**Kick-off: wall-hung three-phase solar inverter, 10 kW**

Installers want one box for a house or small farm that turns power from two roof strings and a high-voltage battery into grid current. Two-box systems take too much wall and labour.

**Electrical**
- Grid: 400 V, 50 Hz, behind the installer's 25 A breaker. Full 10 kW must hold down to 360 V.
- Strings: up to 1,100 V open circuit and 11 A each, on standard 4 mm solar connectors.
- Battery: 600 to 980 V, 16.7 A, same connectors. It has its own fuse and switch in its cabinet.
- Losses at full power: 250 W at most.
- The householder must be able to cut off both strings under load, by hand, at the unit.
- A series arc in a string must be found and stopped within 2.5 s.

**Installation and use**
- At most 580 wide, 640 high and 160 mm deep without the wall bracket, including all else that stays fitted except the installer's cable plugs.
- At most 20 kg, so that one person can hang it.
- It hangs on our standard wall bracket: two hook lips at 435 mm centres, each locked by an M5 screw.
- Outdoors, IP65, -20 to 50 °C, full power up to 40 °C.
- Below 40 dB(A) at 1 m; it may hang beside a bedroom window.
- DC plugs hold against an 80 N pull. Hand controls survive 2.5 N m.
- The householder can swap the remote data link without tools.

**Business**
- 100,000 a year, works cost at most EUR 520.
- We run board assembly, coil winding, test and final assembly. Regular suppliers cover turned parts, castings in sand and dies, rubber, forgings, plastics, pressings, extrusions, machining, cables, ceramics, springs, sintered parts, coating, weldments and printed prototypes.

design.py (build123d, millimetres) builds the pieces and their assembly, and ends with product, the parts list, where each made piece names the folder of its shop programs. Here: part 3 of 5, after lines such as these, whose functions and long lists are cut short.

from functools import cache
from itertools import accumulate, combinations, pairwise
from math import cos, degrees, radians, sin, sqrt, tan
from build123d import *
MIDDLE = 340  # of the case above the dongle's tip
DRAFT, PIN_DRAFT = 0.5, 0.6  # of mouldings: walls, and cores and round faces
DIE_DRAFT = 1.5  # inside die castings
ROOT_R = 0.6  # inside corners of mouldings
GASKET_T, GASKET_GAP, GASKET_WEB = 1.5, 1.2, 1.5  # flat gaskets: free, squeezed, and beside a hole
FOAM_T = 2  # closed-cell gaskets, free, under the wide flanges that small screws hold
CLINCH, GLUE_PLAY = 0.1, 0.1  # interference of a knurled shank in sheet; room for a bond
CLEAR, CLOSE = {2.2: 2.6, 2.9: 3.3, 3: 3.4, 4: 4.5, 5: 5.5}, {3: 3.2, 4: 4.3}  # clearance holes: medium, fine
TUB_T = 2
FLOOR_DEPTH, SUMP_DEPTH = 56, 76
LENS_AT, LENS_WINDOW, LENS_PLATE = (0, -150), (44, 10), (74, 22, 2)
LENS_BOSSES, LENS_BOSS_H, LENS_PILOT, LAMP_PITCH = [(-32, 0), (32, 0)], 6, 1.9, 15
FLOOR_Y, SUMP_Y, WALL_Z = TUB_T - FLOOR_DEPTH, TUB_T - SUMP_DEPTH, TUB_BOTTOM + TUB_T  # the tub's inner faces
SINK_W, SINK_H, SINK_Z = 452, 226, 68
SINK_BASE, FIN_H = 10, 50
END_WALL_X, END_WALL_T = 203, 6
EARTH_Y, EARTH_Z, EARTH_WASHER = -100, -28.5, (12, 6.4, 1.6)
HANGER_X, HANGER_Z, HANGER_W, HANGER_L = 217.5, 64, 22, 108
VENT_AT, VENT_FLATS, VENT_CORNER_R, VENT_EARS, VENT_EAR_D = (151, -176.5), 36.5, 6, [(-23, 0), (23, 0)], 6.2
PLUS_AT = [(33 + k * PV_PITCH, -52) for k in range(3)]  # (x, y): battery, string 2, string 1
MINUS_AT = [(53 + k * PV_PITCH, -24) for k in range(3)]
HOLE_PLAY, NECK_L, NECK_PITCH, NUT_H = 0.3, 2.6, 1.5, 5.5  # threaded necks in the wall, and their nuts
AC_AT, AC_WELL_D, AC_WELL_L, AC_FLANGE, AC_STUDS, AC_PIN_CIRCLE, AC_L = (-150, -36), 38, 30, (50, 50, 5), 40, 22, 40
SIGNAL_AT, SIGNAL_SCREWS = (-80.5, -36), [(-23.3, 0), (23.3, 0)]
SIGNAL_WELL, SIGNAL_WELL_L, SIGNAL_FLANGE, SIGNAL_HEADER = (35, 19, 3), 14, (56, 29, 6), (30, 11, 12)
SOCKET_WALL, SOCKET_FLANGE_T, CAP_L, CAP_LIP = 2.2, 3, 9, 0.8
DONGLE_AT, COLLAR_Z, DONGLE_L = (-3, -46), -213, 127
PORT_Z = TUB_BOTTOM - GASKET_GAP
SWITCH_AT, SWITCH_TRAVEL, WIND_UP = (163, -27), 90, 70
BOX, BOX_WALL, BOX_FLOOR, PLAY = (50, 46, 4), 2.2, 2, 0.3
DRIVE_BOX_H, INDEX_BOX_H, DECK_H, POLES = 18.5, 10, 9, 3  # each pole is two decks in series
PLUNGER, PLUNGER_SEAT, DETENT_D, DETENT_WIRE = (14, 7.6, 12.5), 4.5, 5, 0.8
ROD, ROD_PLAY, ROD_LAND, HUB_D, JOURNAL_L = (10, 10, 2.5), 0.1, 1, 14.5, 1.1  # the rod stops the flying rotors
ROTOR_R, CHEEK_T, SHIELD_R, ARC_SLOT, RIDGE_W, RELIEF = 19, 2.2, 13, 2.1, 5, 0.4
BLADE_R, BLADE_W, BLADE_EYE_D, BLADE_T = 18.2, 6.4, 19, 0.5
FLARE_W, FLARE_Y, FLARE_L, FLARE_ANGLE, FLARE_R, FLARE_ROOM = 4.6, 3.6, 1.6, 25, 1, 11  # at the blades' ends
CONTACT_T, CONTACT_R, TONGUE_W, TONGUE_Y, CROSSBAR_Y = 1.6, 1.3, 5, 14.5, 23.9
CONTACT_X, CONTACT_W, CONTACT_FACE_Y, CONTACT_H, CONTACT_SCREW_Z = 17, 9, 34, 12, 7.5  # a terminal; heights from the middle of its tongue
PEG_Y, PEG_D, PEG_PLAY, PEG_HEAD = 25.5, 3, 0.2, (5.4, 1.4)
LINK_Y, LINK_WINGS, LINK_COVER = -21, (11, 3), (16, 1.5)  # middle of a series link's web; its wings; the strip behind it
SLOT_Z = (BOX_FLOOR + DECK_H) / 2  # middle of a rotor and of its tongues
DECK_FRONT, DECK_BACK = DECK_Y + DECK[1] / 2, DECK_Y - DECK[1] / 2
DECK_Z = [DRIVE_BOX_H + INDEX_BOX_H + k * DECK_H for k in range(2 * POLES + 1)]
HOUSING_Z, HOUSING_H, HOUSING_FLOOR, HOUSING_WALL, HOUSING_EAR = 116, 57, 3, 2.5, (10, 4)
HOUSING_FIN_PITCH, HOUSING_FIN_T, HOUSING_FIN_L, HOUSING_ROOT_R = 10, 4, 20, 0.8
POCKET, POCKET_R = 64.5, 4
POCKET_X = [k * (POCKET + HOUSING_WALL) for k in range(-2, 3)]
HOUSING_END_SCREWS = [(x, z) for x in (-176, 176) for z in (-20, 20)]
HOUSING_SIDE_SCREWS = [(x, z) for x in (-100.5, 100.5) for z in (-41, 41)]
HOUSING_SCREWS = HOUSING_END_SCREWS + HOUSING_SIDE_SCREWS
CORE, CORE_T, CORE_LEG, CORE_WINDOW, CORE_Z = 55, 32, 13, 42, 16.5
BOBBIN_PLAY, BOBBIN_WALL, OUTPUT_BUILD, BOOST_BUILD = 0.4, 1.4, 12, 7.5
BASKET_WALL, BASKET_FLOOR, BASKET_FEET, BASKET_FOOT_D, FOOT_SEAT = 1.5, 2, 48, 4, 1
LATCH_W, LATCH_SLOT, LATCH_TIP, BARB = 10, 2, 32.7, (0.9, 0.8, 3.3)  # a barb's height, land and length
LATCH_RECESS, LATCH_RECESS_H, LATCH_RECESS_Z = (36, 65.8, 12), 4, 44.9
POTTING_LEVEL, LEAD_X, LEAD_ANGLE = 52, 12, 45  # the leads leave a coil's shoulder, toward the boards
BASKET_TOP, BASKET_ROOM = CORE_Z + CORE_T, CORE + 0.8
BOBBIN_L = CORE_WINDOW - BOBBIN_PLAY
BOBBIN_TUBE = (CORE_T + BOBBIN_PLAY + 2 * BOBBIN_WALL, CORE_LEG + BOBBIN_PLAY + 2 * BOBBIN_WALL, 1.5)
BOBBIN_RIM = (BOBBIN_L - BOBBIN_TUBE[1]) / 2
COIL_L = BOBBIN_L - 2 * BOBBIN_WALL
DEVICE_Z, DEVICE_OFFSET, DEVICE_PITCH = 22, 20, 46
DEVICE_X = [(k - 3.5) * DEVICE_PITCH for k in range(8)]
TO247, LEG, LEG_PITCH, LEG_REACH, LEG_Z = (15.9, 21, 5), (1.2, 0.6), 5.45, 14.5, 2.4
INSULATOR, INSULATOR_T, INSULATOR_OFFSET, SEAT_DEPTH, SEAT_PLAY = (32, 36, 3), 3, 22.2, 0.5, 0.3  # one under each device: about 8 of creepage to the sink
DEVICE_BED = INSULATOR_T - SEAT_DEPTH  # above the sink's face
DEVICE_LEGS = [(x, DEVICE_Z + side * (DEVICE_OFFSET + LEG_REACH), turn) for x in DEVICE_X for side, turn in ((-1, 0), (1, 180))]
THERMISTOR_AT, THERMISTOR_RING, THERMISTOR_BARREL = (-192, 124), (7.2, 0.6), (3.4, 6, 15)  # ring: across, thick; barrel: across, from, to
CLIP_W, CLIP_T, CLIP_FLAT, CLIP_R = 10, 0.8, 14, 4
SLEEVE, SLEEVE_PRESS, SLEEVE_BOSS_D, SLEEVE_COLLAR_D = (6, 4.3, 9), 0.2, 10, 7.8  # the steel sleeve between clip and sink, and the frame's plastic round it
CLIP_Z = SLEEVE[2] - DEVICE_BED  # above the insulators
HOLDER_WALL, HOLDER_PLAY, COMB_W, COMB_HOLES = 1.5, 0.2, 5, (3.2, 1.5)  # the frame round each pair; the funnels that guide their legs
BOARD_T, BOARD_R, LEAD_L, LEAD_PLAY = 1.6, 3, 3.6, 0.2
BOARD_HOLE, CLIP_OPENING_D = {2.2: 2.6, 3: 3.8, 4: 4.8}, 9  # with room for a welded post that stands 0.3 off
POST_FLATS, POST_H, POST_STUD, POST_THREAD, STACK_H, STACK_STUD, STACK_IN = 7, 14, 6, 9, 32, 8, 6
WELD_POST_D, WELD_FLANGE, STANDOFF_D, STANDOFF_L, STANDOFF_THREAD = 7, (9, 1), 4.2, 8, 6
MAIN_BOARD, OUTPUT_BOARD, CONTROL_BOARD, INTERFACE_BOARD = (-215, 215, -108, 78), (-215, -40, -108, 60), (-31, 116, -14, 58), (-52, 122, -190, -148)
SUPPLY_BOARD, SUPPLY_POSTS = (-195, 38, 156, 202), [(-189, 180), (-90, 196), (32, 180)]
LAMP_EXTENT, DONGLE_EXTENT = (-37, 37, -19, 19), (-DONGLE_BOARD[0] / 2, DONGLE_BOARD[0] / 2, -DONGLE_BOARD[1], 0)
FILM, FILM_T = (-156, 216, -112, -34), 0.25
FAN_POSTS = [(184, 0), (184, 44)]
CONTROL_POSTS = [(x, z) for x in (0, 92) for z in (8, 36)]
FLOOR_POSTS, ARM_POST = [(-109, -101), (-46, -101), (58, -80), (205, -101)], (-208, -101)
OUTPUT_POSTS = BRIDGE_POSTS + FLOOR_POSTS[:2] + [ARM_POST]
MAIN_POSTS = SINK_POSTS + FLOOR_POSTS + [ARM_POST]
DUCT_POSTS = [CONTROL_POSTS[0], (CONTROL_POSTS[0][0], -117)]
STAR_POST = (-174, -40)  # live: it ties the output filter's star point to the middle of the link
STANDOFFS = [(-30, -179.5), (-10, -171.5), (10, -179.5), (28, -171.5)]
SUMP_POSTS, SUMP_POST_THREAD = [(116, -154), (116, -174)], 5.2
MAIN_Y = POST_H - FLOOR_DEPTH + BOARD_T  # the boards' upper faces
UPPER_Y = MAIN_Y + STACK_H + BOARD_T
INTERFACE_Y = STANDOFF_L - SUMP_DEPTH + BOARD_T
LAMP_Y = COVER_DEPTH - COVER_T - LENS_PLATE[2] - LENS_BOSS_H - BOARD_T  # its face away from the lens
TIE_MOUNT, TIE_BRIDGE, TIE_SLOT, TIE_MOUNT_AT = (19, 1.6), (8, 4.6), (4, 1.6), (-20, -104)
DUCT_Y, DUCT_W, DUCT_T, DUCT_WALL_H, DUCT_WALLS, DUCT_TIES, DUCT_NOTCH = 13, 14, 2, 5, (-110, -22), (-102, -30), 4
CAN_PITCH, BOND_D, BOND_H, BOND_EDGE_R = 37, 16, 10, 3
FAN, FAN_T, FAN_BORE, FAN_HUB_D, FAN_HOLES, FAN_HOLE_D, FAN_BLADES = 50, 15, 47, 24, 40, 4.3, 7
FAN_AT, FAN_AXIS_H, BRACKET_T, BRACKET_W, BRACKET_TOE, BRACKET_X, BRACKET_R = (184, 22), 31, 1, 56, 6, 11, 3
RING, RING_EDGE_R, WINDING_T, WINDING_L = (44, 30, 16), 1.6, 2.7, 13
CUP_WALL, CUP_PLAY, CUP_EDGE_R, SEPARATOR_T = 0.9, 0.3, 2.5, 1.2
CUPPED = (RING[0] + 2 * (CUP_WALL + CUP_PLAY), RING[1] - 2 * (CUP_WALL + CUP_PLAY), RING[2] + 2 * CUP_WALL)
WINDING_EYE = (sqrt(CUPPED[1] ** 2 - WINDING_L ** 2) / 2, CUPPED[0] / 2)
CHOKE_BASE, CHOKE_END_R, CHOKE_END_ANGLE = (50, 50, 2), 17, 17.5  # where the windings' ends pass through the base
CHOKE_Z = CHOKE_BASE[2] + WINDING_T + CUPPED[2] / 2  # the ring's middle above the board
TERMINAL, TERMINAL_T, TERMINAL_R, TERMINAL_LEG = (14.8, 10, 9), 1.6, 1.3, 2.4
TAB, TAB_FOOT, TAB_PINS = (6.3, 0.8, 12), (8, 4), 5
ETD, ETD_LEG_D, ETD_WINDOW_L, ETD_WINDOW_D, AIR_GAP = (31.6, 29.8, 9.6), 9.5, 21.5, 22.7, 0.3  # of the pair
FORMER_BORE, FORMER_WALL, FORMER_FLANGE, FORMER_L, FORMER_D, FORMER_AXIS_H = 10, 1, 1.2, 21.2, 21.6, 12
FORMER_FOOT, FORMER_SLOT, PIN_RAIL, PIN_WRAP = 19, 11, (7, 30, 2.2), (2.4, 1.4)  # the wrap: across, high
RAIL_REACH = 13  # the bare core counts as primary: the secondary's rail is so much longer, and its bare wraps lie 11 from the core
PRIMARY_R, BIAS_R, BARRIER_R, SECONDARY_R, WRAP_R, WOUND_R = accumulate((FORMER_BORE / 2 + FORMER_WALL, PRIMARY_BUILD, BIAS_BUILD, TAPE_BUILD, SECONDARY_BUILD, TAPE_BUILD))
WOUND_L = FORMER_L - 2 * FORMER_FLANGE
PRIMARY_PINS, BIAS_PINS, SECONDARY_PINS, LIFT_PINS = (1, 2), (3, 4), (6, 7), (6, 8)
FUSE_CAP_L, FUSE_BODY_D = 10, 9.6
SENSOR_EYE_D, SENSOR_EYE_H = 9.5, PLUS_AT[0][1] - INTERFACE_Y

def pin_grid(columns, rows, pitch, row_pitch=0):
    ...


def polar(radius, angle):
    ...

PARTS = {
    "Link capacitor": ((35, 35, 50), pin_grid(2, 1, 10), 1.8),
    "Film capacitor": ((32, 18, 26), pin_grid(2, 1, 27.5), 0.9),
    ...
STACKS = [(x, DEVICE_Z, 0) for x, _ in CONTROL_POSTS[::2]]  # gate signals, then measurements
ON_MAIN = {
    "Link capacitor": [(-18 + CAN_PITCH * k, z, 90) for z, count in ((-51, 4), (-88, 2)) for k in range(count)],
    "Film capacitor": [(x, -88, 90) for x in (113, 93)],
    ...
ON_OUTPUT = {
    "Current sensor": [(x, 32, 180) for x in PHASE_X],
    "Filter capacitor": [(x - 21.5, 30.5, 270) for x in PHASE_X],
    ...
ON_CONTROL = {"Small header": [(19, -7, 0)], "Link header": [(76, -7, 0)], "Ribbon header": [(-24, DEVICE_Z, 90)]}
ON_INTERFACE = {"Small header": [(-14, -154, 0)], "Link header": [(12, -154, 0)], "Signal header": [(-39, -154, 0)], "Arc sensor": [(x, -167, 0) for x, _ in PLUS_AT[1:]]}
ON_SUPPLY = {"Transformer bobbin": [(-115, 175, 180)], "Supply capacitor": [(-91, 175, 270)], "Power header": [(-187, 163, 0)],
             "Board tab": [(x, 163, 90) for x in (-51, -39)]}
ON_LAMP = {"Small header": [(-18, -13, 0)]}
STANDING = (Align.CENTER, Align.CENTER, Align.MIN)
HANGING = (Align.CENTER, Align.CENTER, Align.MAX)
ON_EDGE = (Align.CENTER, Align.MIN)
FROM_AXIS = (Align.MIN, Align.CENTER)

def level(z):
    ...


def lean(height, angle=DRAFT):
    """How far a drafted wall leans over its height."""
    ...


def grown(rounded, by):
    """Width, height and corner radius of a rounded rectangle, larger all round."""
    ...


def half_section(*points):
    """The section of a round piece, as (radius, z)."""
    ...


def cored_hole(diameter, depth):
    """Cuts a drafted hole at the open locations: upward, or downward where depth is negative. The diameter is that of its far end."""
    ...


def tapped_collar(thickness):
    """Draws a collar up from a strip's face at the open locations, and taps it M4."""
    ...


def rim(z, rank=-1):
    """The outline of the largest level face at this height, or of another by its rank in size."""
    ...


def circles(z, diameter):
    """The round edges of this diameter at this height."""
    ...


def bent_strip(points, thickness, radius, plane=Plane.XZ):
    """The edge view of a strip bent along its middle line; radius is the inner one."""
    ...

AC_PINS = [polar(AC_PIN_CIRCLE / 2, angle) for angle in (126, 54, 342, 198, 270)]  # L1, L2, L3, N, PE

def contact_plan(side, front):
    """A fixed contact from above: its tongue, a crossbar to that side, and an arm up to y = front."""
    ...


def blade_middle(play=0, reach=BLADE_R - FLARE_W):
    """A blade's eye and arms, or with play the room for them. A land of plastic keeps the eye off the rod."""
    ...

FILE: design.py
def make_rotor_cheek():
    """Two of them, welded to the shield, leave a narrow slot of gassing polyamide in which both arcs are drawn and cooled.

    A ridge bears across the middle of the blade, and leaves its arms free to bend.
    """
    with BuildPart() as cheek:
        with BuildSketch():
            Circle(ROTOR_R)
            with PolarLocations(BLADE_R - FLARE_W - RELIEF, 2):
                RectangleRounded(ROTOR_R, FLARE_ROOM, ROOT_R, align=FROM_AXIS, mode=Mode.SUBTRACT)
        extrude(amount=CHEEK_T)
        Cylinder(HUB_D / 2, CHEEK_T + JOURNAL_L, align=STANDING)
        fillet(circles(CHEEK_T, HUB_D), ROOT_R / 2)
        with BuildSketch():
            add(blade_middle(PLAY, ROTOR_R))
            Rectangle(RIDGE_W, ROTOR_R, mode=Mode.SUBTRACT)
        extrude(amount=RELIEF, mode=Mode.SUBTRACT)
        with BuildSketch():
            RectangleRounded(*grown(ROD, ROD_PLAY))
        extrude(amount=CHEEK_T + JOURNAL_L, mode=Mode.SUBTRACT)
    return cheek.part


def make_arc_shield():
    """It fills the slot up to the blades' ends, and spaces the two blades 0.5 closer than a tongue is thick."""
    with BuildPart() as shield:
        with BuildSketch():
            Circle(SHIELD_R)
            RectangleRounded(*grown(ROD, ROD_PLAY), mode=Mode.SUBTRACT)
        extrude(amount=ARC_SLOT / 2, both=True)
        with BuildSketch(level(-ARC_SLOT / 2), level(ARC_SLOT / 2 - BLADE_T)):
            add(blade_middle(ROD_PLAY))
        extrude(amount=BLADE_T, mode=Mode.SUBTRACT)
    return shield.part


FLARE_SIDE = [(FLARE_Y + y, BLADE_T / 2 + z) for y, z in ((0, 0), polar(FLARE_L, FLARE_ANGLE))]
FLARE_LINE = [(-y, z) for y, z in reversed(FLARE_SIDE)] + FLARE_SIDE


def make_switch_blade():
    """Its flared ends ride up on the greased tongues, and press on them with about 4 N each."""
    with BuildPart() as blade:
        extrude(blade_middle(), amount=BLADE_T)
        for x in (-BLADE_R, BLADE_R - FLARE_W):
            extrude(bent_strip(FLARE_LINE, BLADE_T, FLARE_R, Plane.YZ.offset(x)), amount=FLARE_W, dir=(1, 0, 0))
    return blade.part


CONTACT_LINE = [(DECK_FRONT, 0)] + [(CONTACT_FACE_Y - CONTACT_T / 2, z) for z in (0, CONTACT_H)]
LINK_LINE = [(-TONGUE_Y, 0), (LINK_Y, 0), (LINK_Y, DECK_H), (-TONGUE_Y, DECK_H)]


def make_fixed_contact():
    """About the middle of its tongue. Turned over, it serves the upper deck."""
    with BuildPart() as strip:
        extrude(contact_plan(-1, DECK_FRONT + 1), amount=CONTACT_T / 2, both=True)
        extrude(bent_strip(CONTACT_LINE, CONTACT_T, CONTACT_R, Plane.YZ.offset(-CONTACT_X)), amount=CONTACT_W / 2, both=True)
        with Locations((-CONTACT_X, PEG_Y)):
            Hole((PEG_D + PEG_PLAY) / 2, CONTACT_T)
        with Locations(Pos(-CONTACT_X, CONTACT_FACE_Y - CONTACT_T, CONTACT_SCREW_Z) * Rot(90, 0, 0)):
            tapped_collar(CONTACT_T)
    return strip.part


def make_series_link():
    """The rear tongues of a pole's two decks. Its wings lie shut in between the boxes."""
    with BuildPart() as link:
        extrude(bent_strip(LINK_LINE, CONTACT_T, CONTACT_R, Plane.YZ), amount=TONGUE_W / 2, both=True)
        with Locations((0, LINK_Y, DECK_H - SLOT_Z)):
            Box(LINK_WINGS[0], CONTACT_T, LINK_WINGS[1], align=STANDING)
    return link.part


# Inductors

def pocket(depth):
    """The room of one pocket, from its floor at z = 0 up to depth."""
    with BuildPart() as room:
        with BuildSketch(level(depth)):
            RectangleRounded(*grown((POCKET, POCKET, POCKET_R), -lean(HOUSING_H - HOUSING_FLOOR - depth, DIE_DRAFT)))
        extrude(amount=-depth, taper=DIE_DRAFT)
        fillet(edges().group_by(Axis.Z)[0], 1.5)
    return room.part


def housing_casting():
    top = (POCKET_X[-1] - POCKET_X[0] + POCKET, POCKET, POCKET_R)
    with BuildPart() as housing:
        with BuildSketch():
            RectangleRounded(*grown(top, HOUSING_WALL + lean(HOUSING_H, 1)))
        extrude(amount=HOUSING_H, taper=1)
        with BuildSketch():
            for x, y in HOUSING_END_SCREWS[2:]:
                with Locations((0, y)):
                    SlotCenterToCenter(2 * x, HOUSING_EAR[0])
            for x, y in HOUSING_SIDE_SCREWS[1::2]:
                with Locations((x, 0)):
                    SlotCenterToCenter(2 * y, HOUSING_EAR[0], rotation=90)
            Rectangle(*top[:2])
        extrude(amount=HOUSING_EAR[1], taper=2 * DIE_DRAFT)
        walls = faces().filter_by(lambda face: face.bounding_box().size.Z > HOUSING_H / 2)
        fillet(walls.edges().filter_by_position(Axis.Z, 0.1, HOUSING_EAR[1] + 0.1), HOUSING_ROOT_R)
        # Fins at both ends, in the inner air
        with BuildSketch():
            with GridLocations(0, HOUSING_FIN_PITCH, 1, 3):
                SlotOverall(top[0] + 2 * HOUSING_FIN_L, HOUSING_FIN_T)
        extrude(amount=HOUSING_H - 4, taper=1)
        upright = [e for e in edges() if e.bounding_box().size.Z > HOUSING_H / 2]
        fillet([e for e in upright if abs(e.center().Y) < 2 * HOUSING_FIN_PITCH and abs(e.center().X) < top[0] / 2 + 2 * HOUSING_WALL], HOUSING_ROOT_R)
        with Locations([(x, 0, HOUSING_FLOOR) for x in POCKET_X]):
            add(pocket(HOUSING_H - HOUSING_FLOOR), mode=Mode.SUBTRACT)
            with GridLocations(BASKET_FEET, BASKET_FEET, 2, 2):
                Cone(BASKET_FOOT_D / 2, BASKET_FOOT_D / 2 + 0.3, FOOT_SEAT, align=HANGING, mode=Mode.SUBTRACT)
        with Locations(HOUSING_SCREWS):
            Hole(CLEAR[4] / 2, HOUSING_EAR[1])
    return housing.part


def make_inductor_housing():
    """It is laid on the sink with thermal paste."""
    with BuildPart() as housing:
        add(housing_casting())
        # Recesses for the baskets' latches, in both long walls
        with BuildSketch(level(HOUSING_FLOOR + LATCH_RECESS_Z)):
            with Locations([(x, 0) for x in POCKET_X]):
                RectangleRounded(*LATCH_RECESS)
        extrude(amount=LATCH_RECESS_H, mode=Mode.SUBTRACT)
    return housing.part


def make_core_half():
    """Low-loss FeSiAl powder (sendust), permeability 60: 235 nH a turn squared, and half of that at 1450 ampere turns."""
    with BuildPart() as core:
        with BuildSketch():
            Rectangle(CORE / 2, CORE, align=FROM_AXIS)
            Rectangle(CORE_WINDOW, CORE_WINDOW, mode=Mode.SUBTRACT)
            Rectangle(CORE / 2, CORE_LEG, align=FROM_AXIS)
        extrude(amount=CORE_T)
    return core.part


def drafted_sideways(rounded, height):
    """A rounded block about the origin, drafted both ways from a parting at y = 0."""
    with BuildPart() as block:
        with BuildSketch():
            RectangleRounded(*rounded)
        extrude(amount=height, both=True)
        with BuildSketch(Plane.XZ):
            Rectangle(rounded[0], height)
        extrude(amount=rounded[1] / 2 + 1, both=True, taper=PIN_DRAFT, mode=Mode.INTERSECT)
    return block.part


def make_bobbin():
    with BuildPart() as bobbin:
        add(drafted_sideways(BOBBIN_TUBE, BOBBIN_L - BOBBIN_WALL))
        for side in (1, -1):
            with Locations((0, 0, side * (BOBBIN_L - BOBBIN_WALL) / 2)):
                add(drafted_sideways(grown(BOBBIN_TUBE, BOBBIN_RIM), BOBBIN_WALL))
            with BuildSketch(level(side * BOBBIN_L / 2)):
                Rectangle(CORE_T + BOBBIN_PLAY + lean(BOBBIN_L), CORE_LEG + BOBBIN_PLAY + lean(BOBBIN_L))
            extrude(amount=-side * BOBBIN_L / 2, taper=DRAFT, mode=Mode.SUBTRACT)
    return bobbin.part


def coil(build):
    with BuildPart() as winding:
        with BuildSketch():
            RectangleRounded(*grown(BOBBIN_TUBE, build))
            RectangleRounded(*BOBBIN_TUBE, mode=Mode.SUBTRACT)
        extrude(amount=COIL_L / 2, both=True)
    return winding.part


def make_output_coil():
    """67 turns of 25 x 0.5 round wire, 16.9 A: 1.06 mH, 0.48 at the crest. On a link of 750 V the ripple is 29% of the crest."""
    return coil(OUTPUT_BUILD)


def make_boost_coil():
    """64 turns of 20 x 0.45 round wire: 0.96 mH, 0.77 at 11 A."""
    return coil(BOOST_BUILD)


@cache
def basket_form():
    with BuildPart() as form:
        with BuildSketch(level(BASKET_TOP)):
            RectangleRounded(*grown((BASKET_ROOM, BASKET_ROOM, 0.9), BASKET_WALL))
        extrude(amount=-CORE_T - BASKET_FLOOR, taper=DRAFT)
        with BuildSketch(level(CORE_Z - BASKET_FLOOR)):
            with GridLocations(BASKET_FEET, BASKET_FEET, 2, 2):
                Circle(BASKET_FOOT_D / 2)
        extrude(amount=BASKET_FLOOR - CORE_Z - FOOT_SEAT, taper=DRAFT)
    return form.part


LATCH_ROOT = BASKET_ROOM / 2 - lean(CORE_T)
LATCH_BACK = [(LATCH_ROOT + BASKET_WALL, CORE_Z), (LATCH_TIP - BARB[0], BASKET_TOP - BARB[2]), (LATCH_TIP, BASKET_TOP - BARB[1]), (LATCH_TIP, BASKET_TOP)]


def basket_latches():
    """Two barbed arms that lean out from the basket's floor."""
    with BuildPart() as latches:
        with BuildSketch(Plane.YZ):
            Polygon((LATCH_ROOT, CORE_Z), *LATCH_BACK, (LATCH_TIP - BARB[0] - BASKET_WALL + PLAY, BASKET_TOP), align=None)
            mirror(about=Plane.YZ)
        extrude(amount=LATCH_W / 2, both=True)
        with BuildSketch(level(CORE_Z)):
            Rectangle(LATCH_W, 2 * POCKET)
        extrude(amount=CORE_T, taper=2 * DRAFT, mode=Mode.INTERSECT)
    return latches.part


def make_basket():
    """Holds the core clear of the pocket's walls while the potting sets, and keeps it there if the potting creeps."""
    with BuildPart() as basket:
        add(basket_form())
        with BuildSketch(level(BASKET_TOP)):
            Rectangle(BASKET_ROOM, BASKET_ROOM)
        extrude(amount=-CORE_T, taper=DRAFT, mode=Mode.SUBTRACT)
        with BuildSketch(level(BASKET_TOP)):
            Rectangle(LATCH_W + 2 * LATCH_SLOT, POCKET)
        extrude(amount=-CORE_T, taper=2 * DRAFT, mode=Mode.SUBTRACT)
        add(basket_latches())
        with BuildSketch():
            RectangleRounded(CORE_WINDOW + 2, CORE_WINDOW + 2, 1)
        extrude(amount=CORE_Z, mode=Mode.SUBTRACT)
    return basket.part


COIL_IN_POCKET = Pos(0, 0, CORE_Z + CORE_T / 2) * Rot(0, 90, 0)


def potting(build):
    # What runs into the basket, the latches' recesses and between the turns is left out
    with BuildPart() as resin:
        add(pocket(POTTING_LEVEL))
        add(basket_form(), mode=Mode.SUBTRACT)
        add(basket_latches(), mode=Mode.SUBTRACT)
        with BuildSketch(Plane(COIL_IN_POCKET)):
            RectangleRounded(*grown(BOBBIN_TUBE, build))
        extrude(amount=BOBBIN_L / 2, both=True, mode=Mode.SUBTRACT)
        add(COIL_IN_POCKET * make_bobbin(), mode=Mode.SUBTRACT)
    return resin.part


def make_potting():
    return potting(OUTPUT_BUILD)


def make_boost_potting():
    return potting(BOOST_BUILD)


# Power devices

def make_power_device():
    """TO-247, lying on its back, with the legs bent up into the board."""
    top = POST_H + BOARD_T + 1.5 - DEVICE_BED
    with BuildPart() as device:
        Box(*TO247, align=STANDING)
        chamfer(edges().group_by(Axis.Z)[-1], 0.4)
        for k in (-1, 0, 1):
            extrude(bent_strip([(0, LEG_Z), (LEG_REACH, LEG_Z), (LEG_REACH, top)], LEG[1], 1, Plane.YZ.offset(k * LEG_PITCH)), amount=LEG[0] / 2, both=True)
    return device.part


def make_insulator(stock=0):
    """Both faces are ground, and laid with thermal paste. Only the clip's spring presses on it, through the device."""
    with BuildPart() as plate:
        with BuildSketch(level(-stock)):
            RectangleRounded(*INSULATOR)
        extrude(amount=INSULATOR_T + 2 * stock)
    return plate.part


CLIP_WING = [(CLIP_FLAT / 2, CLIP_T / 2), (DEVICE_OFFSET, CLIP_T / 2 + TO247[2] - CLIP_Z)]

CLIP_LINE = [(-x, z) for x, z in reversed(CLIP_WING)] + CLIP_WING


def make_device_clip():
    """Screwed down on its sleeve, it presses on the middle of two devices."""
    with BuildPart() as clip:
        extrude(bent_strip(CLIP_LINE, CLIP_T, CLIP_R), amount=CLIP_W / 2, both=True)
        Hole(CLEAR[4] / 2, CLIP_T)
    return clip.part


HOLDER_ROOM = (TO247[0] + 2 * HOLDER_PLAY, TO247[1] / 2 + HOLDER_PLAY + LEG_REACH + COMB_W / 2, TO247[2])
HOLDER_STOP, HOLDER_H, HOLDER_BOSS_H = DEVICE_OFFSET - TO247[1] / 2 - HOLDER_PLAY, POST_H - DEVICE_BED - 2 * HOLDER_PLAY, CLIP_Z - 2 * HOLDER_PLAY
COMB_PINS = pin_grid(3, 2, LEG_PITCH, 2 * (DEVICE_OFFSET + LEG_REACH))


def make_device_frame():
    """Locates two devices and their clip, and guides their legs into the board, to which they are soldered before it goes into the tub.

    It hangs on its sleeve, clear of insulators, sink and clip, and carries none of the screw's force.
    """
    wide, long, high = HOLDER_ROOM
    across = wide + 2 * HOLDER_WALL
    with BuildPart() as frame:
        # Side walls, a stop for each device's head, and a rib to the boss
        with BuildSketch():
            RectangleRounded(across, 2 * (HOLDER_STOP + long), ROOT_R)
        extrude(amount=high, taper=PIN_DRAFT)
        with BuildSketch():
            with GridLocations(0, 2 * HOLDER_STOP + long + HOLDER_WALL, 1, 2):
                RectangleRounded(wide, long + HOLDER_WALL, 2 * HOLDER_PLAY)
            with GridLocations(0, HOLDER_STOP - HOLDER_WALL / 2, 1, 2):
                RectangleRounded(wide, HOLDER_STOP - 1.5 * HOLDER_WALL, ROOT_R)
        extrude(amount=high, taper=PIN_DRAFT, mode=Mode.SUBTRACT)
        with BuildSketch():
            Circle(SLEEVE_BOSS_D / 2 - lean(high, PIN_DRAFT))
        extrude(amount=high, taper=-PIN_DRAFT)
        with Locations((0, 0, high)):
            Cylinder(SLEEVE_BOSS_D / 2, HOLDER_BOSS_H - high, align=STANDING)
        # A collar covers the earthed sleeve between the insulators
        with BuildSketch():
            Circle(SLEEVE_COLLAR_D / 2)
        extrude(amount=-DEVICE_BED, taper=PIN_DRAFT)
        # Combs over the legs reach up to the board
        span = across - 2 * lean(high, PIN_DRAFT)
        with BuildSketch(level(high)):
            with GridLocations(0, 2 * (DEVICE_OFFSET + LEG_REACH) - HOLDER_PLAY, 1, 2):
                RectangleRounded(span, COMB_W, ROOT_R)
        extrude(amount=HOLDER_H - high, taper=PIN_DRAFT)
        # Bridges beyond the clip's tips, and a post to each side of its wings, stay clear of the leads under the board
        with BuildSketch(level(high)):
            with GridLocations(0, 2 * (DEVICE_OFFSET + 2 * HOLDER_PLAY) + HOLDER_WALL, 1, 2):
                Rectangle(span, HOLDER_WALL)
            with GridLocations((span + CLIP_W) / 2 + HOLDER_PLAY, 2 * HOLDER_STOP - HOLDER_WALL, 2, 2):
                Rectangle((span - CLIP_W) / 2 - HOLDER_PLAY, HOLDER_WALL)
        extrude(amount=HOLDER_H - high - LEAD_L, taper=PIN_DRAFT)
        with Locations([(x, y, high) for x, y in COMB_PINS]):
            Cone(COMB_HOLES[0] / 2, COMB_HOLES[1] / 2, HOLDER_H - high, align=STANDING, mode=Mode.SUBTRACT)
        with Locations((0, 0, -DEVICE_BED)):
            cored_hole(SLEEVE[0] - SLEEVE_PRESS, DEVICE_BED + HOLDER_BOSS_H)
    return frame.part


def make_sink_thermistor():
    """An NTC bead, potted in the barrel of a ring lug."""
    (across, thick), (barrel, start, end) = THERMISTOR_RING, THERMISTOR_BARREL
    with BuildPart() as thermistor:
        with BuildSketch():
            Circle(across / 2)
            Rectangle(barrel - 1, end, align=ON_EDGE)
        extrude(amount=thick)
        Hole(CLOSE[4] / 2, thick)
        with BuildSketch(Plane.XZ.offset(-end)):
            with Locations((0, (barrel + thick) / 2)):
                Circle(barrel / 2)
        extrude(amount=end - start)
    return thermistor.part


# Boards: seen from the cover, so that a place (x, z) lies at (x, -z)

def leads(kind):
    """Place and size of each pin of a large part."""
    _, pins, sizes = PARTS[kind]
    return list(zip(pins, sizes if isinstance(sizes, list) else len(pins) * [sizes]))


def pin_holes(placed):
    """(x, z, diameter) of the holes for the large parts of a board."""
    holes = []
    for kind, places in placed.items():
        for x, z, turn in places:
            for pin, size in leads(kind):
                at = Vector(pin).rotate(Axis.Z, turn)
                holes.append((x + at.X, z - at.Y, size + LEAD_PLAY))
    return holes


def screw_holes(places, diameter):
    return [(x, z, diameter) for x, z in places]


def board(extent, holes, thickness=BOARD_T):
    left, right, bottom, top = extent
    with BuildPart() as plate:
        with BuildSketch():
            with Locations(((left + right) / 2, -(bottom + top) / 2)):
                RectangleRounded(right - left, top - bottom, BOARD_R)
            for size in {d for _, _, d in holes}:
                with Locations([(x, -z) for x, z, d in holes if d == size]):
                    Circle(size / 2, mode=Mode.SUBTRACT)
        extrude(amount=thickness)
    return plate.part


def make_main_board():
    over_clips = [(x, DEVICE_Z, CLIP_OPENING_D) for x in DEVICE_X]
    return board(MAIN_BOARD, pin_holes(ON_MAIN | {"Power device": DEVICE_LEGS}) + over_clips + screw_holes(MAIN_POSTS + [STAR_POST], BOARD_HOLE[4]))


def make_output_board():
    return board(OUTPUT_BOARD, pin_holes(ON_OUTPUT) + screw_holes(OUTPUT_POSTS + [STAR_POST], BOARD_HOLE[4]))


def make_control_board():
    return board(CONTROL_BOARD, pin_holes(ON_CONTROL | {"Stack header": STACKS}) + screw_holes(CONTROL_POSTS, BOARD_HOLE[4]))


def make_interface_board():
    return board(INTERFACE_BOARD, pin_holes(ON_INTERFACE) + screw_holes(STANDOFFS, CLOSE[3]) + screw_holes(SUMP_POSTS, BOARD_HOLE[3]))


def make_supply_board():
    return board(SUPPLY_BOARD, pin_holes(ON_SUPPLY) + screw_holes(SUPPLY_POSTS, BOARD_HOLE[4]))


def make_lamp_board():
    return board(LAMP_EXTENT, pin_holes(ON_LAMP) + screw_holes(LENS_BOSSES, BOARD_HOLE[2.2]))


def make_insulating_film():
    left, right, bottom, top = FILM
    with BuildPart() as film:
        with BuildSketch():
            with Locations(((left + right) / 2, -(bottom + top) / 2)):
                RectangleRounded(right - left, top - bottom, BOARD_R)
            with Locations([(x, -z) for x, z in FLOOR_POSTS]):
                Circle(WELD_POST_D / 2 + 1.5, mode=Mode.SUBTRACT)
        extrude(amount=FILM_T)
    return film.part


def board_part(kind):
    """A bought part that stands on a board: a can, a disc, a cartridge, a ring, a shrouded header or a box, on its pins."""
    (long, wide, high), pins, _ = PARTS[kind]
    with BuildPart() as part:
        if kind in ("Link capacitor", "Gas tube"):
            Cylinder(long / 2, high, align=STANDING)
            fillet(edges().group_by(Axis.Z)[-1], 1.5)
        elif kind.endswith("varistor"):
            with Locations(Pos(0, 0, high - long / 2) * Rot(90, 0, 0)):
                Cylinder(long / 2, wide)
            fillet(edges().filter_by(GeomType.CIRCLE), 1.5)
        elif kind == "Link fuse":
            with Locations((0, 0, high - wide / 2)):
                Cylinder(FUSE_BODY_D / 2, long, rotation=(0, 90, 0))
                with GridLocations(long - FUSE_CAP_L, 0, 2, 1):
                    Cylinder(wide / 2, FUSE_CAP_L, rotation=(0, 90, 0))
        elif kind == "Arc sensor":
            Box(long, wide, SENSOR_EYE_H, align=STANDING)
            with Locations(Pos(0, 0, SENSOR_EYE_H) * Rot(90, 0, 0)):
                Cylinder(long / 2, wide)
                Hole(SENSOR_EYE_D / 2, wide)
        else:
            Box(long, wide, high, align=STANDING)
            if kind == "Stack header":
                with Locations(pins):
                    Box(0.64, 0.64, high + STACK_IN, align=STANDING)
            elif kind.endswith("header"):
                with Locations((0, 0, 2)):
                    Box(long - 1.4, wide - 1.4, high, align=STANDING, mode=Mode.SUBTRACT)
            else:
                fillet(edges().filter_by(Axis.Z), 1)
        for size in {size for _, size in leads(kind)}:
            with Locations([(*pin, -LEAD_L) for pin, lead in leads(kind) if lead == size]):
                Cylinder(size / 2, LEAD_L + high / 2, align=STANDING)
    return part.part


def make_capacitor_bond():
    """Joins two cans to each other and to the board, so that their pins don't carry them alone."""
    with BuildPart() as bond:
        Cylinder(BOND_D / 2, BOND_H, align=STANDING)
        fillet(edges().group_by(Axis.Z)[-1], BOND_EDGE_R)
        with GridLocations(CAN_PITCH, 0, 2, 1):
            Hole(PARTS["Link capacitor"][0][0] / 2, BOND_H)
    return bond.part


def make_stack_socket():
    (long, wide, high), pins, size = PARTS["Stack header"]
    with BuildPart() as socket:
        Box(long, wide, STACK_H - high, align=STANDING)
        with Locations(pins):
            Cylinder(size / 2, LEAD_L, align=HANGING)
            with Locations((0, 0, STACK_H - high)):
                Box(0.64, 0.64, STACK_IN + 0.5, align=HANGING, mode=Mode.SUBTRACT)
    return socket.part


def make_choke_core():
    with BuildPart() as core:
        Cylinder(RING[0] / 2, RING[2])
        Hole(RING[1] / 2, RING[2])
        fillet(edges().filter_by(GeomType.CIRCLE), RING_EDGE_R)
    return core.part


def make_choke_cup():
    """Half of the core's case, from the joint at z = 0. Its cross parts the four windings."""
    outer, inner, high = (size / 2 for size in CUPPED)
    slope = lean(high, PIN_DRAFT)
    with BuildPart() as cup:
        revolve(half_section((inner, 0), (outer, 0), (outer - slope, high), (inner + slope, high)), Axis.Z)
        fillet(edges().group_by(Axis.Z)[-1], CUP_EDGE_R)
        with BuildSketch():
            for turn in (45, -45):
                Rectangle(2 * inner + CUP_WALL, SEPARATOR_T, rotation=turn)
            fillet([v for v in vertices() if Vector(v).length < SEPARATOR_T], ROOT_R)
        extrude(amount=high, taper=PIN_DRAFT)
        revolve(half_section((inner + CUP_WALL, 0), (outer - CUP_WALL, 0), (outer - CUP_WALL - slope, high - CUP_WALL), (inner + CUP_WALL + slope, high - CUP_WALL)),
                Axis.Z, mode=Mode.SUBTRACT)
        fillet(faces().filter_by(Plane.XY).filter_by_position(Axis.Z, 1, high - CUP_WALL / 2).edges(), RING_EDGE_R)
    return cup.part


def make_choke_winding():
    """Five turns of 2.5 wire, on a quarter of the ring. Its own ends, stripped and tinned, pass through base and board."""
    _, ends, wire = PARTS["Choke base"]
    eye = (WINDING_EYE[1] - WINDING_EYE[0], CUPPED[2], CUP_EDGE_R)
    with BuildPart() as winding:
        with BuildSketch(Plane.XZ):
            with Locations((sum(WINDING_EYE) / 2, 0)):
                RectangleRounded(*grown(eye, WINDING_T))
                RectangleRounded(*eye, mode=Mode.SUBTRACT)
        extrude(amount=WINDING_L / 2, both=True)
        with Locations([(x, y, -CHOKE_Z - LEAD_L) for x, y in ends[:2]]):
            Cylinder(wire / 2, LEAD_L + CHOKE_BASE[2] + WINDING_T / 2, align=STANDING)
    return winding.part


def make_choke_base():
    (long, wide, thick), pins, size = PARTS["Choke base"]
    with BuildPart() as base:
        with BuildSketch():
            RectangleRounded(long, wide, 8)
            with Locations(pins):
                Circle((size + HOLE_PLAY) / 2, mode=Mode.SUBTRACT)
        extrude(amount=thick)
    return base.part


# Transformers: bobbin, pins and windings stand on the board at z = 0

def make_transformer_core(stock=0):
    """Half an ETD29 core, on its back. Its middle leg is ground short for the air gap."""
    long, wide, thick = ETD
    with BuildPart() as core:
        with BuildSketch():
            RectangleRounded(thick, wide, ROOT_R)
        extrude(amount=long / 2 + stock)
        with Locations((0, 0, (long - ETD_WINDOW_L) / 2)):
            Cylinder(ETD_WINDOW_D / 2, long, align=STANDING, mode=Mode.SUBTRACT)
            Cylinder(ETD_LEG_D / 2, (ETD_WINDOW_L - AIR_GAP) / 2 + stock, align=STANDING)
    return core.part


def across_legs(x):
    return Plane((x, 0, FORMER_AXIS_H), x_dir=(0, 1, 0), z_dir=(1, 0, 0))


def make_transformer_bobbin():
    """ETD29 bobbin, lying. The windings' ends pass through a slot in each flange to the pins."""
    _, pins, size = PARTS["Transformer bobbin"]
    with BuildPart() as bobbin:
        with BuildSketch(across_legs(FORMER_L / 2)):
            Circle(FORMER_D / 2)
            Polygon((-FORMER_D / 2, 0), (-FORMER_FOOT / 2, -FORMER_AXIS_H), (FORMER_FOOT / 2, -FORMER_AXIS_H), (FORMER_D / 2, 0), align=None)
            Trapezoid(FORMER_SLOT, FORMER_AXIS_H, 90 - 2 * DRAFT, align=(Align.CENTER, Align.MAX), mode=Mode.SUBTRACT)
        extrude(amount=-FORMER_FLANGE)
        # The flange thins both ways from the parting
        with BuildSketch(Plane.XZ):
            with Locations((WOUND_L / 2, FORMER_AXIS_H)):
                for z in (-FORMER_D, FORMER_D):
                    Polygon((0, 0), (lean(z, PIN_DRAFT), z), (-lean(z, PIN_DRAFT), z), align=None)
        extrude(amount=FORMER_D, both=True, mode=Mode.SUBTRACT)
        with BuildSketch(across_legs(0)):
            Circle(PRIMARY_R)
        extrude(amount=FORMER_L / 2)
        # Pin rail, with two ribs under the core
        with Locations((FORMER_L / 2, 0)):
            Box(*PIN_RAIL, align=(Align.MIN, Align.CENTER, Align.MIN))
        with BuildSketch(Plane.YZ.offset(FORMER_L / 2)):
            with GridLocations(PIN_RAIL[1] - FORMER_WALL, 0, 2, 1):
                Rectangle(FORMER_WALL, FORMER_AXIS_H - ETD[2] / 2, align=ON_EDGE)
        extrude(amount=3 * FORMER_WALL)
        with Locations(across_legs(FORMER_L / 2)):
            cored_hole(FORMER_BORE, -FORMER_L / 2)
        mirror(about=Plane.YZ)
        # The secondary's rail runs on, out from under the core
        extrude(faces().sort_by(Axis.X)[-1], amount=RAIL_REACH)
        with Locations(pins):
            Hole(size / 2, PIN_RAIL[2])
    return bobbin.part


def make_transformer_pin():
    with BuildPart() as pin:
        with Locations((0, 0, -LEAD_L)):
            Cylinder(PARTS["Transformer bobbin"][2] / 2, LEAD_L + PIN_RAIL[2] + PIN_WRAP[1], align=STANDING)
    return pin.part


def layer(inner, outer, wire=0, *numbers):
    """The room of a winding or of tape. A winding's ends run to the pins of these numbers and are wrapped round them."""
    _, pins, size = PARTS["Transformer bobbin"]
    with BuildPart() as wound:
        with BuildSketch(across_legs(0)):
            Circle(outer)
            Circle(inner, mode=Mode.SUBTRACT)
        extrude(amount=WOUND_L / 2, both=True)
        for x, y in (pins[number - 1] for number in numbers):
            side = 1 if x > 0 else -1
            start = Vector(side * WOUND_L / 2, y / 4, FORMER_AXIS_H - sqrt((inner + outer) ** 2 / 4 - (y / 4) ** 2))
            run = Vector(x - side * (size / 2 + 0.1), y, PIN_RAIL[2] + PIN_WRAP[1] / 2) - start
            with BuildSketch(Plane(start, z_dir=(1, 0, 0))):
                Circle(wire / 2)
            extrude(amount=run.length, dir=run.normalized())
            with Locations((x, y, PIN_RAIL[2])):
                Cylinder(PIN_WRAP[0] / 2, PIN_WRAP[1], align=STANDING)
                Hole(size / 2 + 0.02, PIN_WRAP[1])
    return wound.part


def make_supply_primary():
    """60 turns of 0.4 wire: 1.1 mH."""
    return layer(PRIMARY_R, BIAS_R, 0.4, *PRIMARY_PINS)


def make_supply_bias():
    """9 turns of 0.4 triple-insulated wire: 16 V for the controller."""
    return layer(BIAS_R, BARRIER_R, 0.4, *BIAS_PINS)


def make_supply_secondary():
    """7 turns of triple-insulated litz, stripped only at its wraps: 12.5 V, 2.5 A."""
    return layer(SECONDARY_R, WRAP_R, 1.3, *SECONDARY_PINS)


def make_recovery_primary():
    """13 turns of 0.8 wire: 53 uH."""
    return layer(PRIMARY_R, BARRIER_R, 0.8, *PRIMARY_PINS)


def make_recovery_secondary():
    """260 turns of 0.25 wire: 500 V, 3 mA."""
    return layer(SECONDARY_R, WRAP_R, 0.25, *LIFT_PINS)


def make_barrier_tape():
    return layer(BARRIER_R, SECONDARY_R)


def make_outer_tape():
    return layer(WRAP_R, WOUND_R)


# Board terminals

TERMINAL_SIDE = [((TERMINAL[0] - TERMINAL_T) / 2, z) for z in (TERMINAL[2] - TERMINAL_T / 2, -LEAD_L)]
TERMINAL_LINE = [(-x, z) for x, z in reversed(TERMINAL_SIDE)] + TERMINAL_SIDE


def make_board_terminal():
    """A bridge with an M4 thread for a ring lug, on four solder legs."""
    long, wide, high = TERMINAL
    with BuildPart() as terminal:
        extrude(bent_strip(TERMINAL_LINE, TERMINAL_T, TERMINAL_R), amount=wide / 2, both=True)
        with BuildSketch():
            Rectangle(long, wide)
            with Locations(PARTS["Board terminal"][1]):
                Rectangle(TERMINAL_T, TERMINAL_LEG, mode=Mode.SUBTRACT)
        extrude(amount=-LEAD_L, mode=Mode.SUBTRACT)
        with Locations(Pos(0, 0, high - TERMINAL_T) * Rot(180, 0, 0)):
            tapped_collar(TERMINAL_T)
    return terminal.part


def make_board_tab():
    """Flat tab 6.3 x 0.8 on two solder legs; it lies in the plane of its strip."""
    wide, thick, high = TAB
    with BuildPart() as tab:
        with BuildSketch():
            Rectangle(wide, high, align=ON_EDGE)
            chamfer(vertices().group_by(Axis.Y)[-1], 1)
            Rectangle(*TAB_FOOT, align=ON_EDGE)
            with GridLocations(TAB_PINS, 0, 2, 1):
                Rectangle(1.2, 2 * LEAD_L)
            with Locations((0, high - 4)):
                Circle(0.85, mode=Mode.SUBTRACT)
        extrude(amount=thick / 2, both=True)
    return tab.part


# Loom duct: seen from the cover, from the underside of its floor

DUCT_FEET = [(0, -z, y - DUCT_Y) for (_, z), y in zip(DUCT_POSTS, (UPPER_Y, MAIN_Y - BOARD_T + STACK_H))]


def make_loom_duct():
    """A channel on two hollow legs. It keeps the touchable circuits' wires off the live cans, and leaves their vents free."""
    (_, start, _), (_, end, _) = DUCT_FEET
    with BuildPart() as duct:
        with BuildSketch():
            with Locations((0, (start + end) / 2)):
                SlotCenterToCenter(end - start, DUCT_W, rotation=90)
        extrude(amount=DUCT_T)
        # Walls, notched for two cable ties
        with BuildSketch(level(DUCT_T)):
            with Locations((0, -sum(DUCT_WALLS) / 2)):
                with GridLocations(DUCT_W - DUCT_T, 0, 2, 1):
                    Rectangle(DUCT_T, DUCT_WALLS[1] - DUCT_WALLS[0])
        extrude(amount=DUCT_WALL_H, taper=2 * DRAFT)
        with Locations([(0, -z, DUCT_T + DUCT_WALL_H) for z in DUCT_TIES]):
            Box(DUCT_W, DUCT_NOTCH, DUCT_WALL_H, mode=Mode.SUBTRACT)
        for x, y, foot in DUCT_FEET:
            with BuildSketch():
                with Locations((x, y)):
                    Circle(DUCT_W / 2)
            extrude(amount=foot, taper=2 * DRAFT)
            with Locations((x, y, DUCT_T)):
                cored_hole(CLIP_OPENING_D, foot)
                Hole(BOARD_HOLE[4] / 2, DUCT_T - foot)
            fillet(rim(foot + DUCT_T), ROOT_R / 2)
    return duct.part


# Inner fan

def make_fan_frame():
    with BuildPart() as frame:
        with BuildSketch():
            RectangleRounded(FAN, FAN, 4)
            Circle(FAN_BORE / 2, mode=Mode.SUBTRACT)
            with GridLocations(FAN_HOLES, FAN_HOLES, 2, 2):
                Circle(FAN_HOLE_D / 2, mode=Mode.SUBTRACT)
        extrude(amount=FAN_T)
        with BuildSketch():
            Circle(FAN_HUB_D / 2)
            Rectangle(FAN, 2.5)
            Rectangle(2.5, FAN)
        extrude(amount=2)
        Cylinder(4, FAN_T - 4, align=STANDING)
    return frame.part


def make_fan_rotor():
    with BuildPart() as rotor:
        with PolarLocations(FAN_BORE / 3, FAN_BLADES):
            with Locations((0, 0, FAN_T / 2 + 1)):
                Box(FAN_BORE / 3, 14, 0.9, rotation=(42, 0, 0))
        Cylinder(FAN_BORE / 2 - 0.8, FAN_T, align=STANDING, mode=Mode.INTERSECT)
        with Locations((0, 0, 2.6)):
            Cylinder(FAN_HUB_D / 2, FAN_T - 3, align=STANDING)
        Hole(4.05, FAN_T - 3.95)
    return rotor.part


BRACKET_LINE = [(-BRACKET_TOE, BRACKET_T / 2)] + [(BRACKET_X - BRACKET_T / 2, z) for z in (BRACKET_T / 2, FAN_AXIS_H + BRACKET_W / 2)]
BRACKET_HOLES = [(0, FAN_AT[1] - z) for _, z in FAN_POSTS]


def make_fan_bracket():
    with BuildPart() as bracket:
        extrude(bent_strip(BRACKET_LINE, BRACKET_T, BRACKET_T), amount=BRACKET_W / 2, both=True)
        fillet(edges().filter_by(Axis.X).group_by(Axis.Z)[-1] + edges().filter_by(Axis.Z).group_by(Axis.X)[0], BRACKET_R)
        with BuildSketch(Plane.YZ):
            with Locations((0, FAN_AXIS_H)):
                Circle(FAN_BORE / 2)
                with GridLocations(FAN_HOLES, FAN_HOLES, 2, 2):
                    Circle(CLEAR[5] / 2)
        extrude(amount=BRACKET_X, mode=Mode.SUBTRACT)
        with Locations(BRACKET_HOLES):
            Hole(CLEAR[4] / 2, BRACKET_T)
    return bracket.part


# Standard parts

PAN_HEADS = {2.2: (4.2, 1.8), 2.9: (5.5, 2.4), 3: (5.6, 2.4), 4: (8, 3.1), 5: (9.5, 4.15)}
CAP_HEADS = {3: (5.5, 2.5), 4: (7, 3)}  # across, key


def shank(size, length, point=0):
    with BuildPart() as part:
        tip = (size / 10, point) if point else (0.39 * size, 0.12 * size)
        revolve(half_section((0, 0), (0, -length), (tip[0], -length), (size / 2, tip[1] - length), (size / 2, 0)), Axis.Z)
    return part.part


def pan_screw(size, length, tapping=False):
    across, high = PAN_HEADS[size]
    with BuildPart() as screw:
        Cylinder(across / 2, high, align=STANDING)
        fillet(edges().group_by(Axis.Z)[-1], 0.52 * high)
        for plane in (Plane.XZ, Plane.YZ):
            with BuildSketch(plane):
                Polygon((-0.28 * across, high), (-0.08 * across, 0.3 * high), (0.08 * across, 0.3 * high), (0.28 * across, high), align=None)
            extrude(amount=size / 9, both=True, mode=Mode.SUBTRACT)
        add(shank(size, length, 0.8 * size * tapping))
    return screw.part


def hexagon(flats, z=0):
    with BuildSketch(level(z)) as section:
        RegularPolygon(flats / 2, 6, major_radius=False)
    return section.sketch


def make_cover_screw():
    with BuildPart() as screw:
        with BuildSketch(Plane.XZ):
            with BuildLine():
                Polyline((1.6, 2.2), (0, 2.2), (0, 0), (3.8, 0), (3.8, 0.35))
                RadiusArc((3.8, 0.35), (1.6, 2.2), -4.5)
            make_face()
        revolve(axis=Axis.Z)
        extrude(hexagon(2.5, 2.2), amount=-1.7, mode=Mode.SUBTRACT)
        add(shank(4, 10))
    return screw.part


def cap_screw(size, length):
    across, key = CAP_HEADS[size]
    with BuildPart() as screw:
        Cylinder(across / 2, size, align=STANDING)
        chamfer(edges().group_by(Axis.Z)[-1], size / 10)
        extrude(hexagon(key, size), amount=-0.55 * size, mode=Mode.SUBTRACT)
        add(shank(size, length))
    return screw.part


def make_earth_screw():
    with BuildPart() as screw:
        extrude(hexagon(10), amount=4)
        revolve(half_section((0, 0), (5, 0), (6, 0.8), (6, 3.2), (5, 4), (0, 4)), Axis.Z, mode=Mode.INTERSECT)
        add(shank(6, 12))
    return screw.part


def washer(across, bore, thick):
    with BuildPart() as ring:
        Cylinder(across / 2, thick, align=STANDING)
        Hole(bore / 2, thick)
    return ring.part


def clinch_stud(size, length, head):
    """A self-clinching stud or pin: its head bears on the wall's outer face, and its knurl keeps it from turning."""
    with BuildPart() as stud:
        Cylinder(size / 2, length, align=STANDING)
        chamfer(edges().group_by(Axis.Z)[-1], 0.35)
        Cylinder((size + CLINCH) / 2, TUB_T, align=STANDING)
        Cylinder(head[0] / 2, head[1], align=HANGING)
    return stud.part


def make_stud_nut():
    with BuildPart() as nut:
        extrude(hexagon(5.5), amount=2.4)
        Hole(3 / 2, 2.4)
    return nut.part


def spacer_post(height, stud=0):
    """A hexagon spacer, tapped at its top, with a stud or a second thread at its foot."""
    with BuildPart() as post:
        extrude(hexagon(POST_FLATS), amount=height)
        with Locations((0, 0, height)):
            Hole(4 / 2, POST_THREAD)
        if stud:
            add(shank(4, stud))
        else:
            Hole(4 / 2, POST_THREAD)
    return post.part


def make_tie_mount():
    with BuildPart() as mount:
        for side, height in (TIE_MOUNT, TIE_BRIDGE):
            with BuildSketch():
                RectangleRounded(side, side, 1.5)
            extrude(amount=height)
        with Locations((0, 0, TIE_MOUNT[1])):
            Box(TIE_SLOT[0], TIE_BRIDGE[0], TIE_SLOT[1], align=STANDING, mode=Mode.SUBTRACT)
    return mount.part


def blind_post(diameter, height, thread, depth):
    with BuildPart() as post:
        Cylinder(diameter / 2, height, align=STANDING)
        with Locations((0, 0, height)):
            Hole(thread / 2, depth)
    return post.part


def weld_post(height, thread=4, depth=POST_THREAD):
    with BuildPart() as post:
        add(blind_post(WELD_POST_D, height, thread, depth))
        Cylinder(WELD_FLANGE[0] / 2, WELD_FLANGE[1], align=STANDING)
    return post.part


def o_ring(bore, cord):
    with BuildPart() as ring:
        Torus((bore + cord) / 2, cord / 2)
    return ring.part


# Places of the copies

def point(x, y, z):
    return [x, y, MIDDLE + z]


def to_wall(x, z, y):
    return Pos(*point(x, y, z)) * Rot(90, 0, 0)


def to_cover(x, z, y, turn=0):
    return Pos(*point(x, y, z)) * Rot(-90, 0, 0) * Rot(0, 0, turn)


def upward(x, y, z):
    return Pos(*point(x, y, z))


def downward(x, y, z):
    return Pos(*point(x, y, z)) * OVER


def where(place, *local):
    return list((place * Pos(*local)).position)


def each(piece, places):
    return [place * piece for place in places]


OVER = Rot(180, 0, 0)
CASE = to_wall(0, 0, 0)
SINK = to_wall(0, SINK_Z, -FLOOR_DEPTH)
HANGERS = [to_wall(side * HANGER_X, HANGER_Z, -FLOOR_DEPTH - SINK_BASE) * Rot(0, 0, turn) for side, turn in ((1, 0), (-1, 180))]
EARTH_POINT = upward(-END_WALL_X - END_WALL_T / 2, EARTH_Y, EARTH_Z) * Rot(0, -90, 0)
VENT = to_wall(*VENT_AT, -SUMP_DEPTH - GASKET_GAP)
UNDER_GASKET, BEHIND_WALL = Pos(0, 0, -(GASKET_GAP + GASKET_T) / 2), Pos(0, 0, -GASKET_GAP - TUB_T) * OVER  # from the face of what sits on a gasket
UNDER_FOAM = Pos(0, 0, -(GASKET_GAP + FOAM_T) / 2)
MINUS_SOCKETS, PLUS_SOCKETS = ([downward(x, y, PORT_Z) for x, y in row] for row in (MINUS_AT, PLUS_AT))
AC_SOCKET, SIGNAL_SOCKET, SWITCH = (upward(x, y, WALL_Z + GASKET_GAP) for x, y in (AC_AT, SIGNAL_AT, SWITCH_AT))
AC_STUD_PLACES = [AC_SOCKET * Pos(x, y) for x, y in pin_grid(2, 2, AC_STUDS, AC_STUDS)]
AC_PIN_PLACES = [AC_SOCKET * Pos(x, y, AC_L) * OVER for x, y in AC_PINS]
SIGNAL_INSERT = SIGNAL_SOCKET * Pos(0, 0, SIGNAL_WELL_L + SOCKET_FLANGE_T + 2)
PORT, DONGLE = downward(*DONGLE_AT, PORT_Z), downward(*DONGLE_AT, COLLAR_Z)
DECKS = [SWITCH * Pos(0, 0, z) for z in DECK_Z[:-1]]
SLOTS = [deck * Pos(0, 0, SLOT_Z) for deck in DECKS]
ROTORS = [slot * Rot(0, 0, 90) for slot in SLOTS]
ROTOR_SIDES = [rotor * side for side in (OVER, Pos()) for rotor in ROTORS]  # lower, then upper
FIXED_CONTACTS = SLOTS[::2] + [slot * Rot(0, 180, 0) for slot in SLOTS[1::2]]  # string side, then board side
POLE_TERMINALS = [place * Pos(-CONTACT_X, CONTACT_FACE_Y, CONTACT_SCREW_Z) * Rot(-90, 0, 0) for place in FIXED_CONTACTS]
DETENTS = [SWITCH * Pos(0, 0, DRIVE_BOX_H + BOX_FLOOR + PLUNGER[1] / 2 + 0.1) * Rot(0, 0, turn) * Rot(0, 90, 90) for turn in (0, 180)]
HOUSING = to_cover(0, HOUSING_Z, -FLOOR_DEPTH)
POCKETS = [HOUSING * Pos(x, 0, HOUSING_FLOOR) for x in POCKET_X]
PAIRS = [to_cover(x, DEVICE_Z, DEVICE_BED - FLOOR_DEPTH) for x in DEVICE_X]
CLIPS = [pair * Pos(0, 0, CLIP_Z) * Rot(0, 0, 90) for pair in PAIRS]
SEATS = [pair * Rot(0, 0, turn) * Pos(0, DEVICE_OFFSET) for pair in PAIRS for turn in (0, 180)]
LAMP_BOARD = to_wall(*LENS_AT, LAMP_Y)
BOARD_FACES = {"Main": (ON_MAIN, to_cover(0, 0, MAIN_Y)), "Output": (ON_OUTPUT, to_cover(0, 0, UPPER_Y)), "Control": (ON_CONTROL, to_cover(0, 0, UPPER_Y)),
               "Interface": (ON_INTERFACE, to_cover(0, 0, INTERFACE_Y)), "Lamp": (ON_LAMP, LAMP_BOARD), "Supply": (ON_SUPPLY, to_cover(0, 0, MAIN_Y))}
UNDER_BOARD = Pos(0, 0, -BOARD_T)
SOLDERED = {kind: [(name, face * Pos(x, -z) * Rot(0, 0, turn)) for name, (placed, face) in BOARD_FACES.items() for x, z, turn in placed.get(kind, [])] for kind in PARTS}
ON_BOARDS = {kind: [place for _, place in copies] for kind, copies in SOLDERED.items()}
CHOKES = [place * Pos(0, 0, CHOKE_Z) for place in ON_BOARDS["Choke base"]]
TRANSFORMERS = RECOVERY_TRANSFORMER, SUPPLY_TRANSFORMER = ON_BOARDS["Transformer bobbin"]
